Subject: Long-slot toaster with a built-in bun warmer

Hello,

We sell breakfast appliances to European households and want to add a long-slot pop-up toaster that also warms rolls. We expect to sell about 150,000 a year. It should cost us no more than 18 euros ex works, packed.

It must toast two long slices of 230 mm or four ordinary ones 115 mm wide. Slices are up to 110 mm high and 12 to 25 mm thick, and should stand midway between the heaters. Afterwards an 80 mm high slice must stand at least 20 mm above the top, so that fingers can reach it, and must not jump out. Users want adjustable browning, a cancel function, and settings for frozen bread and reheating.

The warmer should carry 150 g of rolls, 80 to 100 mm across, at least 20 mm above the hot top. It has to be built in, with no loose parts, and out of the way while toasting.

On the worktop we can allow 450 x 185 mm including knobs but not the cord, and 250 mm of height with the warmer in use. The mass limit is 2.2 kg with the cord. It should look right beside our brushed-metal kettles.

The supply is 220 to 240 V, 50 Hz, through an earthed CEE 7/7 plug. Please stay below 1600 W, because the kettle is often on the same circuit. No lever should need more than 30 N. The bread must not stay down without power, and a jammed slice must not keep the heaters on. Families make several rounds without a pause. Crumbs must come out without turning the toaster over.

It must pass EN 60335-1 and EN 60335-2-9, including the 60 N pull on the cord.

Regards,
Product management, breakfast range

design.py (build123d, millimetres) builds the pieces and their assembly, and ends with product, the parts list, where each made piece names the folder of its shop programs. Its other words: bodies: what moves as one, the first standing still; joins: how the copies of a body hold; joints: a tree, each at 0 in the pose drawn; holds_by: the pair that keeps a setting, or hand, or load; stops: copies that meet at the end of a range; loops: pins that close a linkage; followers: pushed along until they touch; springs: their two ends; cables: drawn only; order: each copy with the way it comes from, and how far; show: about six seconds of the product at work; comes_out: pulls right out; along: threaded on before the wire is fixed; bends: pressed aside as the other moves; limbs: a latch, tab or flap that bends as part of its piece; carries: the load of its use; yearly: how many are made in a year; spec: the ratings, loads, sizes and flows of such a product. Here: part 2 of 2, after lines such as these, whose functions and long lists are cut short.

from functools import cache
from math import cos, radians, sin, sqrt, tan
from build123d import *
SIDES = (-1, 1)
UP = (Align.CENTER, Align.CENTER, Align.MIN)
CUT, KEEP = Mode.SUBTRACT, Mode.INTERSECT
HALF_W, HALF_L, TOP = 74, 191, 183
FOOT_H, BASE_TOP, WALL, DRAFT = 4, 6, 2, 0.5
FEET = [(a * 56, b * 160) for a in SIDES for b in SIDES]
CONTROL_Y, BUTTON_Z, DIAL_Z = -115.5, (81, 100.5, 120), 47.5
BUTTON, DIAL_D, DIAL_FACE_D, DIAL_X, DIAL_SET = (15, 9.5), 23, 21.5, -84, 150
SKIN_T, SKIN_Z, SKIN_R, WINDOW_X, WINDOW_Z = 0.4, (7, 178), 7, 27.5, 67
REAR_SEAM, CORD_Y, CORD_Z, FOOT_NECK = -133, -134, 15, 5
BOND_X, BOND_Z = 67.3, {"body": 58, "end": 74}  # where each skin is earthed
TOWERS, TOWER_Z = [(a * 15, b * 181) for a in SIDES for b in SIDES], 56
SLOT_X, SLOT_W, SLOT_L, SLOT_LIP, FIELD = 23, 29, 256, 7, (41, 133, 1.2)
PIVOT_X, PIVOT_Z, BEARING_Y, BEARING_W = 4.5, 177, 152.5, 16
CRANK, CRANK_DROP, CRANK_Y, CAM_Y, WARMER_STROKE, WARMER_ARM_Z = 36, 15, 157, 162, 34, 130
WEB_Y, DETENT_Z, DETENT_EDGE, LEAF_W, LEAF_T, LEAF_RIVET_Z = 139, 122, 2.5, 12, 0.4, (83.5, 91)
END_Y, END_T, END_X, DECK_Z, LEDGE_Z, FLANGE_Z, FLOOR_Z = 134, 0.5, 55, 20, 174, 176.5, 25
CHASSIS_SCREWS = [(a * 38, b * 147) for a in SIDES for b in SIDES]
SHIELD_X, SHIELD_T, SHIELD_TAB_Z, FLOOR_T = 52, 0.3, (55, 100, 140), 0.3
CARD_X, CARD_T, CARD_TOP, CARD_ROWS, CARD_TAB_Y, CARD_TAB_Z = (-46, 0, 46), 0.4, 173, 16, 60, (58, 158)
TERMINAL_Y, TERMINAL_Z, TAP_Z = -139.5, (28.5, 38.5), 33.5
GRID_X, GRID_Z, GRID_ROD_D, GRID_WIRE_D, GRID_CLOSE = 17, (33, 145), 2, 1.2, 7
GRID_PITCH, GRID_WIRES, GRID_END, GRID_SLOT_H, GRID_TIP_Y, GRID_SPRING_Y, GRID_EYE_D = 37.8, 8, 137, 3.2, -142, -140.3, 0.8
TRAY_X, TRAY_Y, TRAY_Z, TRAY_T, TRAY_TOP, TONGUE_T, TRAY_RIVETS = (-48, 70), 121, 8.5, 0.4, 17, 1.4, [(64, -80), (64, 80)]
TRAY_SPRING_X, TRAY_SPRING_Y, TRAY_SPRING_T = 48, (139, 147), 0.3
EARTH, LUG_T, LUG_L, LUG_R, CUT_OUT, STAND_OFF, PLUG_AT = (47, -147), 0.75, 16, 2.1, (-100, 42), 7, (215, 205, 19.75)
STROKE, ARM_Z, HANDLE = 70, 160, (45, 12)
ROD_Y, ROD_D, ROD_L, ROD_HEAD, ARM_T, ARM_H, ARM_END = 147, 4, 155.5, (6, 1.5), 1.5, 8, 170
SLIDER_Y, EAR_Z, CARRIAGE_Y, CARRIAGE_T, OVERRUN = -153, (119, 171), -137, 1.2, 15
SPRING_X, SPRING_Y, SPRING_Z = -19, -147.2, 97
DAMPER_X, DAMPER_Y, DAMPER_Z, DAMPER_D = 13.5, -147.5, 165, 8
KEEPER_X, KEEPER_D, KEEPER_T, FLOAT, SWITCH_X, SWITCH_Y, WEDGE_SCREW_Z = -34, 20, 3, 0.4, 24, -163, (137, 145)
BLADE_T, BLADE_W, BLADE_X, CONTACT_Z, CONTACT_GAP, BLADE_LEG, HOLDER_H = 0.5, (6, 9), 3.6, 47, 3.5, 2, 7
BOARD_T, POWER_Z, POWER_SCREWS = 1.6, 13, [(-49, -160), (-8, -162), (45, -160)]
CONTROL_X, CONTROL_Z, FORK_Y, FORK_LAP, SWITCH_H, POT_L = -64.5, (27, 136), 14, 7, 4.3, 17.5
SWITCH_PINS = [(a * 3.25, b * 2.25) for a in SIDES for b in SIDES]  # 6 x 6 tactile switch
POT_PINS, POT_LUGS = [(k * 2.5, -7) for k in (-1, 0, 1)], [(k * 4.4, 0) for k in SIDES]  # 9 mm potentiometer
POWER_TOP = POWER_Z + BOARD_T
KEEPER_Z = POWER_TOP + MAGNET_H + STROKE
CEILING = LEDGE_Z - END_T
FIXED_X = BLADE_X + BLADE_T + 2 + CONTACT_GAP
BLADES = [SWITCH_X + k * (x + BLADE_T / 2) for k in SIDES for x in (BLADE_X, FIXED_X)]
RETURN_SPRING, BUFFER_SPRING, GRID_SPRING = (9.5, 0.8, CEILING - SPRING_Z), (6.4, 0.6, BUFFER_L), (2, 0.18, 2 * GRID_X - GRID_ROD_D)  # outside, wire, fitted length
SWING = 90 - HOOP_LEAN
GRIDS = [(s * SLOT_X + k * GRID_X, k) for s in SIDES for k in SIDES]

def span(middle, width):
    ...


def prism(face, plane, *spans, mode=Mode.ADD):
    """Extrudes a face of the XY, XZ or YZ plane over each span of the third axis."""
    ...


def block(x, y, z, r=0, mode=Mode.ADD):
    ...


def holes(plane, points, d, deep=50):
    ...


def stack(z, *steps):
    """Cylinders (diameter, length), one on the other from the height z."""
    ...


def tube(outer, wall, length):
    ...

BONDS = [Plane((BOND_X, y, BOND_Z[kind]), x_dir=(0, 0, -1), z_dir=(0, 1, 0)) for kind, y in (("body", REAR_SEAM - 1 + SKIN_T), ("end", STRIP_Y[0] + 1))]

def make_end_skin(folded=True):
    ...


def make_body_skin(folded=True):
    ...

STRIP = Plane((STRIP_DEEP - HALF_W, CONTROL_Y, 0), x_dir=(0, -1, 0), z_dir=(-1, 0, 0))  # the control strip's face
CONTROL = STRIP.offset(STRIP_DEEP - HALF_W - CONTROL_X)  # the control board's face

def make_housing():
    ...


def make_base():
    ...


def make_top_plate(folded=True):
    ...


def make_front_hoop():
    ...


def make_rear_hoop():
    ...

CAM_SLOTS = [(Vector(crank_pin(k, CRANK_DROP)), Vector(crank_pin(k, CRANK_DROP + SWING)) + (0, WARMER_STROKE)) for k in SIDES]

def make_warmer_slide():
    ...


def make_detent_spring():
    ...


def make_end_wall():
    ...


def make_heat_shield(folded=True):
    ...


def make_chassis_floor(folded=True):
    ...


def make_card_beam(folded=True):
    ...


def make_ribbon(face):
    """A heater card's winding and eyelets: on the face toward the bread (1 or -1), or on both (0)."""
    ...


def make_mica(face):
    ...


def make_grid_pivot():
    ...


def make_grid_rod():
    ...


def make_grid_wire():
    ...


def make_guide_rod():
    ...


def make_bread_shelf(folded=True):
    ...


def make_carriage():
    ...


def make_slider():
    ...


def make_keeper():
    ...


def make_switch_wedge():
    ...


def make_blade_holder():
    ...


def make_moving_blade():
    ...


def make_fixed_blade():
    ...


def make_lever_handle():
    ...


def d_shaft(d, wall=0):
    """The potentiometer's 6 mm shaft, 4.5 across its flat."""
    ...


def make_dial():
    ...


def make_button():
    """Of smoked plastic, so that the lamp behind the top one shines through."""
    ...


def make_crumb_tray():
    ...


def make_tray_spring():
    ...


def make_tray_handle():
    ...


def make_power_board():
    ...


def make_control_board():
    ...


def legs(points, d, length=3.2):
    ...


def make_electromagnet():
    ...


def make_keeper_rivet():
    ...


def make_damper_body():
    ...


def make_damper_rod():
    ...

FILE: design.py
def make_cut_out():
    with BuildPart() as cut_out:  # the clip's leg holds the fuse off the hot shield
        block((-4, 4), (-8, 4), (0, 0.5), 1)
        Hole(1.55)
        block((-3, 3), (-8, -7.5), (0, STAND_OFF))
        with Locations((0, -8, STAND_OFF)):
            Cylinder(3, 22, rotation=(0, 90, 0))
    return cut_out.part

def make_contact():
    with BuildPart() as contact:
        Cylinder(2, 1, align=UP)
        with Locations((0, 0, -7)):
            Sphere(8, mode=KEEP)
        with Locations((0, 0, -BLADE_T - 0.6)):
            Cylinder(1.03, BLADE_T + 0.6, align=UP)
            Cylinder(1.5, 0.6, align=UP)
    return contact.part


def make_switch_body():
    with BuildPart() as body:
        block((-3, 3), (-3, 3), (0, 3.5))
        legs(SWITCH_PINS, 0.8)
        holes(Plane.XY.offset(3.5), [(0, 0)], 3.7, 1.05)
    return body.part


def make_switch_plunger():
    with BuildPart() as plunger:
        with Locations((0, 0, 2.7)):
            Cylinder(1.75, SWITCH_H - 2.7, align=UP)
        chamfer(plunger.edges().sort_by(Axis.Z)[-1], 0.15)
    return plunger.part


def make_pot_body():
    with BuildPart() as body:
        block((-4.9, 4.9), (-7.5, 5), (0, 6.5), 0.8)
        legs(POT_PINS, 0.8)
        legs(POT_LUGS, 1.8)
        holes(Plane.XY.offset(6.5), [(0, 0)], 6.1, 4.5)
    return body.part


def make_pot_shaft():
    with BuildPart() as shaft:
        with Locations((0, 0, 2)):
            Cylinder(3, 8, align=UP)
        prism(d_shaft(6), Plane.XY, (10, POT_L))
    return shaft.part


def make_plug():
    with BuildPart() as plug:  # CEE 7/7: 4.8 mm pins at 19 mm
        Cylinder(18.4, 17.5, align=UP)
        for k in SIDES:
            block((-4.5, 4.5), span(k * 20, 9.6), (0, 17.5), mode=CUT)
        with Locations((0, 0, 17.5)):
            Cylinder(19.75, 4, align=UP)
        with Locations((0, 0, 21.5)):
            Cone(19.75, 9, 16.5, align=UP)
        with Locations((0, 0, 38)):
            Cone(6.4, 4.6, 24, align=UP)
        legs([(k * 9.5, 0) for k in SIDES], 4.8, 19)
    return plug.part


def make_bushing():
    with BuildPart() as bushing:
        with Locations((0, 0, -2.5)):
            Cylinder(5.95, 2.5, align=UP)
        with Locations((0, 0, -9.6)):
            Cone(5.1, 6.5, 7.1, align=UP)
        Box(20, 10.7, 20, mode=KEEP)
        Cylinder(7.5, 6.4, align=UP)
        Hole(3.4)
    return bushing.part


def make_ring_terminal(hole, ring):
    with BuildPart() as terminal:
        Cylinder(ring / 2, LUG_T, align=UP)
        block((0, 7), (-1.4, 1.4), (0, LUG_T))
        with Locations(Plane.YZ.offset(LUG_L - 10) * Pos(0, LUG_R)):
            Cylinder(LUG_R, 10, align=UP)
        Hole(hole / 2)
    return terminal.part


def make_screw(d, length, head_d, head_h, point=0):
    with BuildPart() as screw:
        Cylinder(head_d / 2, head_h, align=UP)
        fillet(screw.edges().sort_by(Axis.Z)[-1], head_h / 2.5)
        with Locations((0, 0, point - length)):
            Cylinder(d / 2, length - point, align=UP)
        if point:
            with Locations((0, 0, -length)):
                Cone(0.3, d / 2, point, align=UP)
        with Locations((0, 0, head_h)):
            for turn in (0, 90):
                Box(d, d / 4, head_h, rotation=(0, 0, turn), mode=CUT)
    return screw.part


def make_nut():
    with BuildPart() as nut:
        with BuildSketch():
            RegularPolygon(3.5, 6, major_radius=False)
            Circle(2, mode=CUT)
        extrude(amount=3.2)
    return nut.part


def make_rivet(d, grip):
    with BuildPart() as rivet:
        with BuildSketch(Plane.XZ):
            with BuildLine():
                TangentArc((0, 0.6 * d), (0.875 * d, 0), tangent=(1, 0))
                Polyline((0.875 * d, 0), (d / 2, 0), (d / 2, -grip), (0.875 * d, -grip))
                TangentArc((0, -grip - 0.6 * d), (0.875 * d, -grip), tangent=(1, 0))
                Line((0, 0.6 * d), (0, -grip - 0.6 * d))
            make_face()
        revolve(axis=Axis.Z)
    return rivet.part


def make_foot():
    with BuildPart() as foot:
        Cone(5, 5.8, FOOT_H, align=UP)
        stack(FOOT_H, (FOOT_NECK, WALL))  # neck and barb
        with Locations((0, 0, BASE_TOP)):
            Cone(FOOT_NECK / 2 + 0.75, 1.5, 3, align=UP)
    return foot.part


def make_return_spring():
    return tube(*RETURN_SPRING)


def make_buffer_spring():
    return tube(*BUFFER_SPRING)


def make_grid_spring():
    return tube(*GRID_SPRING)


if __name__ == "__main__":
    half_turn, flip = Rot(0, 0, 180), Rot(180, 0, 0)
    end_wall, shield, shelf, guide_rod, handle = make_end_wall(), make_heat_shield(), make_bread_shelf(), make_guide_rod(), make_lever_handle()
    grid_pivot, grid_rod, grid_wire, grid_spring = make_grid_pivot(), make_grid_rod(), make_grid_wire(), make_grid_spring()
    moving_blade, fixed_blade, contact, foot = make_moving_blade(), make_fixed_blade(), make_contact(), make_foot()
    button, switch_body, plunger, screw = make_button(), make_switch_body(), make_switch_plunger(), make_screw(2.9, 9.5, 5.5, 2.4, 2.3)
    short_screw, leaf_rivet, tray_rivet = make_screw(2.9, 8, 5.5, 2.4, 2.3), make_rivet(2.5, ARM_T + LEAF_T), make_rivet(3, TONGUE_T + TRAY_T)
    spring_rivet, bond_rivet, bond_terminal = make_rivet(2.5, END_T + TRAY_SPRING_T), make_rivet(2.5, SKIN_T + LUG_T), make_ring_terminal(2.7, 5.5)
    poles = [Pos(SWITCH_X, SWITCH_Y, POWER_TOP) * Rot(0, 0, turn) for turn in (180, 0)]
    dial_turn = Pos(0, DIAL_Z) * Rot(0, 0, -DIAL_SET)
    assembly = Compound(children=[
        Location() * make_base(),  # Base-1
        Location() * make_housing(),  # Housing-1
        Location() * make_body_skin(),  # Body skin-1
        half_turn * make_end_skin(),  # End skin-1
        Location() * make_top_plate(),  # Top plate-1
        Pos(-PIVOT_X, 0, PIVOT_Z) * make_front_hoop(),  # Front hoop-1
        Pos(PIVOT_X, 0, PIVOT_Z) * make_rear_hoop(),  # Rear hoop-1
        Location() * make_warmer_slide(),  # Warmer slide-1
        Location() * make_detent_spring(),  # Detent spring-1
        *[Plane.XZ.offset(LEAF_T - WEB_Y) * Pos(0, z) * leaf_rivet for z in LEAF_RIVET_Z],  # Leaf rivet
        *[Rot(0, 0, turn) * end_wall for turn in (0, 180)],  # End wall
        *[Rot(0, 0, turn) * shield for turn in (0, 180)],  # Heat shield
        Location() * make_chassis_floor(),  # Chassis floor-1
        Location() * make_card_beam(),  # Card beam-1
        Pos(CARD_X[0], 0, 0) * make_mica(1),  # Front heater card-1
        Pos(CARD_X[0], 0, 0) * make_ribbon(1),  # Front heater ribbon-1
        Location() * make_mica(0),  # Centre heater card-1
        Location() * make_ribbon(0),  # Centre heater ribbon-1
        Pos(CARD_X[2], 0, 0) * make_mica(-1),  # Rear heater card-1
        Pos(CARD_X[2], 0, 0) * make_ribbon(-1),  # Rear heater ribbon-1
        *[Pos(x, 0, GRID_Z[0]) * grid_pivot for x, k in GRIDS],  # Grid pivot
        *[Pos(x, 0, GRID_Z[1]) * grid_rod for x, k in GRIDS],  # Grid rod
        *[Pos(x - k * (GRID_ROD_D + GRID_WIRE_D) / 2, 0, 0) * grid_wire for x, k in GRIDS],  # Grid wire
        *[Pos(k * SLOT_X - GRID_X + GRID_ROD_D / 2, GRID_SPRING_Y, GRID_Z[1]) * Rot(0, 90, 0) * grid_spring for k in SIDES],  # Grid spring
        *[Pos(k * SLOT_X, 0, 0) * shelf for k in SIDES],  # Bread shelf
        Location() * make_carriage(),  # Carriage-1
        Location() * make_slider(),  # Slider-1
        *[Pos(0, k * ROD_Y, DECK_Z) * guide_rod for k in SIDES],  # Guide rod
        Pos(SPRING_X, SPRING_Y, SPRING_Z) * make_return_spring(),  # Return spring-1
        Pos(0, -ROD_Y, EAR_Z[0] + ARM_T) * make_buffer_spring(),  # Buffer spring-1
        Pos(KEEPER_X, SWITCH_Y, KEEPER_Z) * make_keeper(),  # Keeper-1
        Pos(KEEPER_X, SWITCH_Y, KEEPER_Z) * make_keeper_rivet(),  # Keeper rivet-1
        Pos(DAMPER_X, DAMPER_Y, 0) * make_damper_body(),  # Damper body-1
        Pos(DAMPER_X, DAMPER_Y, 0) * make_damper_rod(),  # Damper rod-1
        Pos(DAMPER_X, SLIDER_Y - ARM_T, DAMPER_Z) * Rot(90, 0, 0) * short_screw,  # Damper screw-1
        Pos(SWITCH_X, SLIDER_Y - ARM_T, 0) * Rot(90, 0, 0) * make_switch_wedge(),  # Switch wedge-1
        *[Pos(SWITCH_X, SLIDER_Y, z) * Rot(-90, 0, 0) * screw for z in WEDGE_SCREW_Z],  # Wedge screw
        Pos(0, 0, ARM_Z) * handle,  # Lever handle-1
        Pos(0, 0, WARMER_ARM_Z) * half_turn * handle,  # Lever handle-2
        Pos(0, 0, POWER_Z) * make_power_board(),  # Power board-1
        Pos(KEEPER_X, SWITCH_Y, POWER_TOP) * make_electromagnet(),  # Electromagnet-1
        Pos(SWITCH_X, SWITCH_Y, POWER_TOP) * make_blade_holder(),  # Blade holder-1
        *[pole * Pos(BLADE_X, 0, 0) * moving_blade for pole in poles],  # Moving blade
        *[pole * Pos(FIXED_X, 0, 0) * fixed_blade for pole in poles],  # Fixed blade
        *[pole * Pos(x, 0, CONTACT_Z) * Rot(0, turn, 0) * contact for pole in poles for x, turn in ((BLADE_X + BLADE_T, 90), (FIXED_X, -90))],  # Contact rivet
        CONTROL.offset(-BOARD_T) * make_control_board(),  # Control board-1
        *[CONTROL * Pos(0, z) * switch_body for z in BUTTON_Z],  # Tactile switch
        *[CONTROL * Pos(0, z) * plunger for z in BUTTON_Z],  # Switch plunger
        *[STRIP * Pos(0, z) * button for z in BUTTON_Z],  # Button
        CONTROL * Pos(0, DIAL_Z) * make_pot_body(),  # Potentiometer-1
        CONTROL * dial_turn * make_pot_shaft(),  # Potentiometer shaft-1
        STRIP * dial_turn * make_dial(),  # Dial-1
        Location() * make_crumb_tray(),  # Crumb tray-1
        Location() * make_tray_handle(),  # Tray handle-1
        *[Pos(x, y, TRAY_Z + TRAY_T + TONGUE_T) * tray_rivet for x, y in TRAY_RIVETS],  # Tray rivet
        Pos(TRAY_SPRING_X, 0, 0) * make_tray_spring(),  # Tray spring-1
        *[Pos(TRAY_SPRING_X, y, DECK_Z + END_T) * spring_rivet for y in TRAY_SPRING_Y],  # Tray spring rivet
        *[Pos(x, y, DECK_Z + END_T) * screw for x, y in CHASSIS_SCREWS],  # Chassis screw
        *[Pos(x, y, TOWER_Z - WALL) * flip * screw for x, y in TOWERS],  # Housing screw
        *[Pos(x, y, POWER_TOP) * short_screw for x, y in POWER_SCREWS],  # Power board screw
        Pos(*EARTH, DECK_Z) * flip * make_screw(4, 6, 8, 3.1),  # Earth screw-1
        Pos(*EARTH, DECK_Z + END_T) * make_ring_terminal(4.3, 8),  # Earth terminal-1
        Pos(*EARTH, DECK_Z + END_T + LUG_T) * tube(9, 2.35, 0.5),  # Earth washer-1
        Pos(*EARTH, DECK_Z + END_T + LUG_T + 0.5) * make_nut(),  # Earth nut-1
        *[bond * bond_terminal for bond in BONDS],  # Skin terminal
        *[bond.offset(LUG_T) * bond_rivet for bond in BONDS],  # Skin rivet
        Plane.YZ.offset(SHIELD_X) * Pos(CUT_OUT) * make_cut_out(),  # Thermal cut-out-1

        Plane.YZ.offset(SHIELD_X + 0.5) * Pos(CUT_OUT) * make_rivet(3, SHIELD_T + 0.5),  # Cut-out rivet-1
        Plane.YZ.offset(HALF_W) * Pos(CORD_Y, CORD_Z) * make_bushing(),  # Cord bushing-1
        Pos(*PLUG_AT) * Rot(0, -90, 0) * make_plug(),  # Mains plug-1
        *[Pos(x, y, 0) * foot for x, y in FEET],  # Foot
    ])


def made(name, material, finish, **more):
    return {name: {"folder": name.lower().replace(" ", "_"), "material": material, "finish": finish, **more}}


def bought(name, what, material=None, finish=None, grams=None, **more):
    return {name: {"bought": what, **({"material": material, "finish": finish, "grams": grams} if material else {}), **more}}


def copies(name, *numbers):
    return [f"{name}-{n}" for n in numbers]


def put(names, way, travel, **more):
    return {"put": [names] if isinstance(names, str) else names, "from": way, "travel": travel, **more}


def lead(d, finish, *points):
    """A wire through points (place, heading)."""
    return {"d": d, "finish": finish, "through": [["frame", place, heading] for place, heading in points]}


X, Y, Z = Vector(1, 0, 0), Vector(0, 1, 0), Vector(0, 0, 1)
BLACK, GALVANISED, STAINLESS = "#232426 plastic", ("galvanised steel DX51D", "zinc steel"), "stainless steel 304"
ALUMINISED = ("steel DC01", "aluminised steel")
HEATERS = {  # in series on 230 V
    "Front": "mica toaster element 57.5 V 350 W, nickel-chromium ribbon on its right face, with 12 V tap",
    "Centre": "mica toaster element 115 V 700 W, nickel-chromium ribbon on both faces",
    "Rear": "mica toaster element 57.5 V 350 W, nickel-chromium ribbon on its left face",
}
TACTILE, POT = "tactile switch 6 x 6 x 4.3, through-hole, 1.6 N", "potentiometer 9 mm, 10k linear, upright, insulated D shaft 6 x 17.5"
DAMPER = "one-way linear damper 8 mm, stroke 75, 10 N s/m in pull, aluminium tube, silicone oil and FKM seal for 200 C"
CLOSED = 3.6  # degrees that a grid leans with no bread in the slot
PAD_Y, LIVE_PAD, PADS = -171.5, (49, -165.5), {"tap": 7, "plus": -14, "minus": -17, "coil": -20}  # where wires enter the power board
CONTROL_PADS = {"plus": (3, 31), "minus": (6, 31), "coil": (9, 31)}
grid_rods = [[f"Grid pivot-{g + 1}", f"Grid rod-{g + 1}"] for g in range(4)]
grid_wires = [copies("Grid wire", g + 1) for g in range(4)]
pad = lambda x, way: ((x, PAD_Y, POWER_TOP), Z * way)
eyelet = lambda card, z, way: ((CARD_X[card], TERMINAL_Y - 1.5, z), Y * way)
link = lambda card, z: [((CARD_X[card] - 0.7, TERMINAL_Y, z), -X), ((CARD_X[card - 1] + 0.7, TERMINAL_Y, z), -X)]
cut_out = lambda k: ((SHIELD_X + STAND_OFF, CUT_OUT[0] + k * 11, CUT_OUT[1] - 8), Y)
cord_end, earth_lug = ((HALF_W - 9.6, CORD_Y, CORD_Z), -X), (EARTH[0] + LUG_L, EARTH[1], DECK_Z + END_T + LUG_R)

product = {
    "name": "Long-slot toaster with bun warmer",
    "yearly": 150000,
    "pieces": {
        **made("Base", "PP V0", BLACK), **made("Housing", "PP V0", BLACK), **made("Lever handle", "PA6", BLACK), **made("Dial", "PP", BLACK),
        **made("Tray handle", "PP", BLACK), **made("Switch wedge", "PBT-GF30 V0", BLACK), **made("Blade holder", "PBT-GF30 V0", BLACK),
        **made("Button", "PC", BLACK),
        **made("Body skin", "stainless steel 430", "brushed stainless steel", set=True), **made("End skin", "stainless steel 430", "brushed stainless steel", set=True),
        **made("Top plate", STAINLESS, "stainless steel", set=True), **made("Front hoop", STAINLESS, "stainless steel"), **made("Rear hoop", STAINLESS, "stainless steel"),
        **made("Grid pivot", STAINLESS, "stainless steel"), **made("Grid rod", STAINLESS, "stainless steel"), **made("Grid wire", STAINLESS, "stainless steel"),
        **made("Guide rod", "cold-heading steel C10C", "nickel"),
        **made("End wall", *ALUMINISED), **made("Heat shield", *ALUMINISED, set=True), **made("Chassis floor", *ALUMINISED, set=True), **made("Card beam", *ALUMINISED, set=True),
        **made("Bread shelf", "stainless steel 430", "stainless steel", set=True), **made("Carriage", *GALVANISED), **made("Slider", "structural steel S355", "zinc steel"), **made("Warmer slide", *GALVANISED),
        **made("Keeper", "steel DC01", "zinc steel"), **made("Crumb tray", "aluminium 3003-H14", "aluminium"),
        **made("Detent spring", "stainless spring steel 301", "stainless steel", flexible=True), **made("Tray spring", "stainless spring steel 301", "stainless steel", flexible=True),
        **made("Moving blade", "phosphor bronze", "phosphor bronze", flexible=True), **made("Fixed blade", "phosphor bronze", "phosphor bronze", flexible=True),
        **made("Return spring", "spring steel", "zinc steel"), **made("Buffer spring", "spring steel", "zinc steel"), **made("Grid spring", STAINLESS, "stainless steel"),
        **made("Power board", "FR4", "green"), **made("Control board", "FR4", "green"),
        **{f"{name} heater card": {"bought": what, "material": "mica", "finish": "#b9b2a4 paint", "grams": 34} for name, what in HEATERS.items()},
        **{f"{name} heater ribbon": {"bought": what, "material": "nickel-chromium", "finish": "blackened steel", "grams": 5 if name == "Centre" else 3} for name, what in HEATERS.items()},
        **bought("Electromagnet", "holding electromagnet 12 V 0.9 W, 60 N, U core, class F coil for 155 C, board pins", "steel", "white plastic", 20),
        **bought("Damper body", DAMPER, "aluminium", "aluminium", 6.5), **bought("Damper rod", DAMPER, "aluminium", "aluminium", 2),
        **bought("Thermal cut-out", "one-shot thermal fuse 192 C, 10 A 250 V, in a silicone sleeve and a stand-off clip", "silicone", "white plastic", 2.5),
        **bought("Keeper rivet", "shoulder rivet 4 x 3.4, head 5.5, shank 3, as riveted", "steel", "zinc steel", 0.7),
        **bought("Contact rivet", "bimetal contact rivet 10 A, 4 mm silver-nickel face, as riveted", "copper", "silver", 0.16),
        **bought("Tactile switch", TACTILE, "pa6", "black plastic", 0.25), **bought("Switch plunger", TACTILE, "pom", "grey plastic", 0.06),
        **bought("Potentiometer", POT, "zinc steel", "zinc steel", 2), **bought("Potentiometer shaft", POT, "pom", "black plastic", 0.7),
        **bought("Mains plug", "European mains plug CEE 7/7, 16 A, 0.9 m rubber cord 3 x 0.75 mm2", "pvc", "black plastic", 100),
        **bought("Cord bushing", "snap-in nylon strain relief grommet and clamp for 6.8 mm cord", "pa6", "black plastic", 1.3),
        **bought("Earth terminal", "earth ring terminal for M4 stud, crimped, 2.5 mm2", "copper, tinned", "tin", 0.6),
        **bought("Skin terminal", "earth ring terminal for M2.5 stud, crimped, 1.5 mm2", "copper, tinned", "tin", 0.5),
        **bought("Foot", "push-in rubber foot 11.6 x 4, barbed for a 5 mm hole in a 2 mm wall", "rubber EPDM", "black rubber", 0.5),
        **bought("Earth screw", "ISO7045 M4x6"), **bought("Earth washer", "DIN137 M4"), **bought("Earth nut", "ISO4032 M4"),
        **bought("Leaf rivet", "RIVET 2.5x1.9"), **bought("Tray rivet", "RIVET 3x1.8"), **bought("Tray spring rivet", "RIVET 2.5x0.8"), **bought("Skin rivet", "RIVET 2.5x1.15"), **bought("Cut-out rivet", "RIVET 3x0.8"),
        **{f"{name} screw": {"bought": f"TAPPING 2.9x{length}"} for name, length in (("Wedge", 9.5), ("Chassis", 9.5), ("Housing", 9.5), ("Power board", 8), ("Damper", 8))},
    },
    "bodies": {
        "frame": ["Base-1"],
        "slider": ["Slider-1", "Lever handle-1", "Keeper-1", "Keeper rivet-1", "Switch wedge-1", *copies("Wedge screw", 1, 2), "Damper rod-1", "Damper screw-1"],  # the keeper has 0.4 of float
        "carriage": ["Carriage-1", *copies("Bread shelf", 1, 2)],
        **{f"grid {g + 1}": grid_rods[g] + grid_wires[g] for g in range(4)},
        "warmer slide": ["Warmer slide-1", "Lever handle-2", "Detent spring-1", *copies("Leaf rivet", 1, 2)],
        "front hoop": ["Front hoop-1"], "rear hoop": ["Rear hoop-1"],
        "dial": ["Dial-1", "Potentiometer shaft-1"],
        **{name: [f"Button-{n}", f"Switch plunger-{n}"] for n, name in enumerate(("defrost", "reheat", "cancel"), 1)},
        "tray": ["Crumb tray-1", "Tray handle-1", *copies("Tray rivet", 1, 2)],
    },
    "joins": [
        *[[name, wall, "stake"] for name in ("Heat shield-1", "Heat shield-2", "Chassis floor-1", "Card beam-1", "Top plate-1") for wall in copies("End wall", 1, 2)],  # folded tabs
        ["Body skin-1", "Housing-1", "stake"], ["End skin-1", "Housing-1", "stake"], *[[shelf, "Carriage-1", "stake"] for shelf in copies("Bread shelf", 1, 2)],  # folded tabs
        *[[w, r, "weld"] for g in range(4) for w in grid_wires[g] for r in grid_rods[g]],  # no seams, but a resistance weld at each crossing
        ["Lever handle-1", "Slider-1", "snap"], ["Lever handle-2", "Warmer slide-1", "snap"],  # the steel tooth ploughs through the socket and catches in its window
        ["Dial-1", "Potentiometer shaft-1", "press"],  # on crush ribs; the flat takes the torque
        *[[name, "Power board-1", "solder"] for name in ("Electromagnet-1", *copies("Moving blade", 1, 2), *copies("Fixed blade", 1, 2))],
        *[[name, "Control board-1", "solder"] for name in ("Potentiometer-1", *copies("Tactile switch", 1, 2, 3))],
        *[[f"Contact rivet-{n}", name, "stake"] for n, name in enumerate(("Moving blade-1", "Fixed blade-1", "Moving blade-2", "Fixed blade-2"), 1)],  # these rivets are drawn as set
        ["Keeper rivet-1", "Slider-1", "stake"], *[[f"Skin rivet-{n}", name, "stake"] for n, skin in enumerate(("Body skin-1", "End skin-1"), 1) for name in (skin, f"Skin terminal-{n}")],
        ["Cord bushing-1", "Base-1", "snap"], *[[foot, "Base-1", "snap"] for foot in copies("Foot", 1, 2, 3, 4)],
    ],
    "joints": [
        {"name": "lever", "type": "slide", "on": "frame", "moves": "slider", "at": [0, -ROD_Y, ARM_Z], "axis": -Z, "range": [0, STROKE]},  # on a greased rod; the magnet holds it down while the timer runs
        {"name": "overrun", "type": "slide", "on": "slider", "moves": "carriage", "at": [0, -ROD_Y, ARM_Z], "axis": -Z, "range": [0, OVERRUN]},  # jammed toast can't keep the switch closed
        *[{"name": f"grid {g + 1}", "type": "hinge", "on": "frame", "moves": f"grid {g + 1}", "at": [x, 0, GRID_Z[0]], "axis": Y * -k, "range": [0, CLOSED]} for g, (x, k) in enumerate(GRIDS)],
        {"name": "warmer", "type": "slide", "on": "frame", "moves": "warmer slide", "at": [0, ROD_Y, WARMER_ARM_Z], "axis": -Z, "range": [0, WARMER_STROKE], "holds_by": ["Detent spring-1", "End wall-2"]},
        *[{"name": name, "type": "hinge", "on": "frame", "moves": name, "at": [k * PIVOT_X, 0, PIVOT_Z], "axis": Y * k, "range": [0, SWING]} for k, name in zip(SIDES, ("front hoop", "rear hoop"))],
        {"name": "browning", "type": "hinge", "on": "frame", "moves": "dial", "at": [CONTROL_X, CONTROL_Y, DIAL_Z], "axis": -X, "range": [0, 2 * DIAL_SET]},  # the potentiometer has the stops and the friction
        *[{"name": name, "type": "slide", "on": "frame", "moves": name, "at": [CONTROL_X - SWITCH_H, CONTROL_Y, z], "axis": X, "range": [0, 0.25]} for name, z in zip(("defrost", "reheat", "cancel"), BUTTON_Z)],
        {"name": "tray", "type": "slide", "on": "frame", "moves": "tray", "at": [0, 0, TRAY_Z], "axis": X, "range": [0, 125], "comes_out": True, "holds_by": ["Tray spring-1", "Crumb tray-1"]},
    ],
    "stops": [
        {"joint": "lever", "at": 0, "between": ["Lever handle-1", "Housing-1"]}, {"joint": "lever", "at": STROKE, "between": ["Keeper-1", "Electromagnet-1"]},
        {"joint": "overrun", "at": 0, "between": ["Carriage-1", "Slider-1"]}, {"joint": "overrun", "at": OVERRUN, "between": ["Carriage-1", "Slider-1"]},
        *[{"joint": f"grid {g + 1}", "at": CLOSED, "between": [grid_rods[g][1], "End wall-1"]} for g in range(4)],
        *[{"joint": "warmer", "at": at, "between": ["Lever handle-2", "Housing-1"]} for at in (0, WARMER_STROKE)],
        {"joint": "tray", "at": 0, "between": ["Crumb tray-1", "Base-1"]},
    ],
    "loops": [{"between": ["warmer slide", name], "type": "slot", "at": [a.X, CAM_Y, a.Y], "axis": Y, "along": Vector(b.X - a.X, 0, b.Y - a.Y).normalized()} for name, (a, b) in zip(("front hoop", "rear hoop"), CAM_SLOTS)],
    "limbs": [{"name": f"{name.lower()} {n}", "of": f"{name}-{n}", "box": [[-1, -6, HOLDER_H + 2.5], [4, 6, CONTACT_Z + 12]], "at": [BLADES[2 * n - 2 + i], SWITCH_Y, POWER_TOP + HOLDER_H + 2.5], "axis": Y * k,
               "range": [0, most], "with": [f"Contact rivet-{2 * n - 1 + i}"]} for i, (name, most) in enumerate((("Moving blade", 11), ("Fixed blade", 5))) for n, k in enumerate(SIDES, 1)],
    "followers": [
        *[{"joint": f"grid {g + 1}", "between": [grid_rods[g][1], "Carriage-1"], "toward": 1} for g in range(4)],
        *[{"joint": f"moving blade {n}", "between": [f"moving blade {n}", "Switch wedge-1"], "toward": -1} for n in (1, 2)],
        *[{"joint": f"fixed blade {n}", "between": copies("Contact rivet", 2 * n, 2 * n - 1), "toward": -1} for n in (1, 2)],
    ],
    "bends": [["Detent spring-1", "End wall-2"], ["Tray spring-1", "Crumb tray-1"]],
    "springs": [
        {"copy": "Return spring-1", "from": ["slider", [SPRING_X, SPRING_Y, SPRING_Z]], "to": ["frame", [SPRING_X, SPRING_Y, CEILING]]},
        {"copy": "Buffer spring-1", "from": ["slider", [0, -ROD_Y, EAR_Z[0] + ARM_T]], "to": ["carriage", [0, -ROD_Y, EAR_Z[1] - CARRIAGE_T]]},
        *[{"copy": f"Grid spring-{n}", "from": [f"grid {2 * n - 1}", [k * SLOT_X - GRID_X + GRID_ROD_D / 2, GRID_SPRING_Y, GRID_Z[1]]],
           "to": [f"grid {2 * n}", [k * SLOT_X + GRID_X - GRID_ROD_D / 2, GRID_SPRING_Y, GRID_Z[1]]]} for n, k in enumerate(SIDES, 1)],
    ],
    # The cord is longer than drawn, and the leads to skins and control board have 250 more, tied back, so that the housing lifts off
    "cables": [
        lead(6.8, "black rubber", (Vector(PLUG_AT) - X * 62, -X), ((110, 120, 3.5), -Y), ((100, -80, 3.5), -Y), ((HALF_W + 6.4, CORD_Y, CORD_Z), -X), cord_end),
        lead(2.2, "brown rubber", cord_end, ((58, -146, 17), -Y), ((56, -160, 23), Z - Y), ((*LIVE_PAD, POWER_TOP), -Z)),  # live
        lead(2.2, "blue rubber", cord_end, ((61, -146, 17.5), -Y), ((53, -169, 22), -X - Y), ((32, -176, 24), -X), ((19, -174, 22), -X), pad(BLADES[1], -1)),  # neutral
        lead(2.2, "green-yellow rubber", cord_end, ((60, CORD_Y, 22), Z), ((65, -139, 28), X - Y), (earth_lug, -X)),  # earth, the last core to go taut
        *[lead(1.8, "green-yellow silicone", (earth_lug, X), ((BOND_X - 0.5, bond.origin.Y / 2 + EARTH[1] / 2 + 2, 32), Z + Y), (bond.from_local_coords((LUG_L, 0, LUG_R)), Z)) for bond in BONDS],  # earth to each skin
        lead(2.2, "white silicone", pad(BLADES[2], 1), ((42, -172, 32), X), ((60, -150, 34), Y), ((60, -128, 34), Y), cut_out(-1)),  # the cut-out and the three heaters in series
        lead(2.2, "white silicone", cut_out(1), ((61, -81, 40), Z), ((61, -100, 46), -Y), ((60, -138, 40), -Y), ((52, -147, 39), -X), eyelet(2, TERMINAL_Z[1], 1)),
        lead(2.2, "white silicone", *link(2, TERMINAL_Z[0])), lead(2.2, "white silicone", *link(1, TERMINAL_Z[1])),
        lead(2.2, "white silicone", eyelet(0, TERMINAL_Z[0], -1), ((-49, -164, 28), -Y), ((-36, -174, 28), X), ((2, -172, 28), X), pad(BLADES[0], -1)),
        lead(1.5, "red silicone", eyelet(0, TAP_Z, -1), ((-49, -164, 32), -Y), ((-36, -174, 31), X), ((-2, -174, 24), X), pad(PADS["tap"], -1)),
        *[lead(1.3, f"{colour} silicone", pad(PADS[name], 1), ((-40, -174, 20 + 2 * i), -X), ((-58, -152, 24 + 2 * i), Y), ((-58, -132, 27 + 2 * i), Y), ((CONTROL_X + BOARD_T, CONTROL_Y - u, v), -X))
          for i, (colour, (name, (u, v))) in enumerate(zip(("red", "black", "yellow"), CONTROL_PADS.items()))],
    ],
    "order": [
        *[{"group": f"grid {g + 1}", "steps": [{"put": grid_rods[g]}, put(grid_wires[g], X * -k, 10)]} for g, (x, k) in enumerate(GRIDS)],
        {"group": "slider", "steps": [{"put": ["Slider-1"]}, put("Keeper-1", -Z, 10), put("Keeper rivet-1", -Z, 10), put("Switch wedge-1", -Y, 10), put(copies("Wedge screw", 1, 2), Y, 15),
                                      put(["Damper body-1", "Damper rod-1"], Y, 25), put("Damper screw-1", -Y, 15)]},
        {"group": "warmer slide", "steps": [{"put": ["Warmer slide-1"]}, put("Detent spring-1", -Y, 10), put(copies("Leaf rivet", 1, 2), -Y, 10)]},
        {"group": "rear shield", "steps": [{"put": ["Heat shield-1"]}, put("Thermal cut-out-1", X, 10), put("Cut-out rivet-1", X, 10)]},
        {"group": "far wall", "steps": [{"put": ["End wall-2"]}, put("Tray spring-1", -Z, 10), put(copies("Tray spring rivet", 1, 2), -Z, 10)]},
        {"group": "chassis", "steps": [
            {"put": ["Chassis floor-1"]}, *[put([f"{name} heater card-1", f"{name} heater ribbon-1"], Z, 20) for name in HEATERS],
            put("Card beam-1", Z, 20), put("@rear shield", Z, 160), put("Heat shield-2", Z, 160), put("@far wall", Y, 30),
            *[put(f"@grid {g + 1}", -Y, 290) for g in range(4)], put(copies("Bread shelf", 1, 2), -Y, 290), put("End wall-1", -Y, 20),
            put("Earth screw-1", -Z, 15), put("Earth terminal-1", Z, 12), put("Earth washer-1", Z, 12), put("Earth nut-1", Z, 12),
            put("Top plate-1", Z, 20), {"put": ["Carriage-1"], "path": [Y * -4.55, Z * -20, Y * -20]},
            put(copies("Grid spring", 1, 2), -Y, 20), put("Buffer spring-1", -Y, 20), put("Return spring-1", -Y, 20),  # the last two are squeezed and hooked as the slider goes on
            put("@slider", -Y, 30), put("Guide rod-1", -Z, 165), put("Front hoop-1", Z, 60), put("Rear hoop-1", Z, 60), put("@warmer slide", Y, 45), put("Guide rod-2", -Z, 165)]},
        *[{"group": name, "steps": [{"put": [name]}, put(f"Contact rivet-{n}", X * way, 8)]} for n, (name, way) in enumerate((("Moving blade-1", -1), ("Fixed blade-1", 1), ("Moving blade-2", 1), ("Fixed blade-2", -1)), 1)],
        {"group": "power board", "steps": [{"put": ["Power board-1"]}, put("Electromagnet-1", Z, 10), put("Blade holder-1", Z, 10), *[put(f"@{name} blade-{n}", Z, 65) for name in ("Moving", "Fixed") for n in (1, 2)]]},
        {"group": "control board", "steps": [{"put": ["Control board-1"]}, put(["Potentiometer-1", "Potentiometer shaft-1"], -X, 10), *[put([f"Tactile switch-{n}", f"Switch plunger-{n}"], -X, 10) for n in (1, 2, 3)]]},
        {"group": "housing", "steps": [
            {"put": ["Housing-1"]}, put(copies("Button", 1, 2, 3), X, 15), {"put": ["@control board"], "path": [Z * -(FORK_LAP + 0.2), X * 30, Z * -140]},
            put("End skin-1", -Y, 60), put("Body skin-1", Y, 340), put(copies("Skin terminal", 1, 2), -X, 15), put(copies("Skin rivet", 1, 2), Y, 8)]},
        {"group": "tray", "steps": [{"put": ["Crumb tray-1"]}, put("Tray handle-1", Z, 15), put(copies("Tray rivet", 1, 2), Z, 10)]},
        {"put": ["Base-1"]}, put("@power board", Z, 60), put(copies("Power board screw", 1, 2, 3), Z, 50), put("@chassis", Z, 80), put(copies("Chassis screw", 1, 2, 3, 4), Z, 205),
        put("Cord bushing-1", X, 15),  # closed round the cord; all leads are connected before the housing is lowered
        put("@housing", Z, 230), put(copies("Housing screw", 1, 2, 3, 4), -Z, 70), put("Lever handle-1", -Y, 40), put("Lever handle-2", Y, 40), put("Dial-1", -X, 15),
        put(copies("Foot", 1, 2, 3, 4), -Z, 10), put("@tray", X, 130), put("Mains plug-1", X, 30),
    ],
    "show": [
        {"move": {"warmer": WARMER_STROKE}, "seconds": 1}, {"move": {"browning": 150}, "seconds": 0.8}, {"move": {"lever": STROKE}, "seconds": 1.2}, {"light": True, "seconds": 1.2},
        {"move": {"cancel": 0.25}, "seconds": 0.2}, {"light": False, "move": {"lever": 0, "cancel": 0}, "seconds": 0.5}, {"move": {"warmer": 0}, "seconds": 1},
    ],
    "carries": [{"on": copies("Bread shelf", 1, 2), "newtons": 1.4}, {"on": ["Front hoop-1", "Rear hoop-1"], "newtons": 2}],
    "spec": {"volts": 230, "watts": 1400, "grams": 2000, "size": [None, None, 223],
             "hot": {f"{name} heater {part}-1": degrees for name in HEATERS for part, degrees in (("ribbon", 750), ("card", 360 if name == "Centre" else 300))},
             "work": [{"drive": "lever", "by": "finger", "out": "lever", "travel": STROKE}]},
}
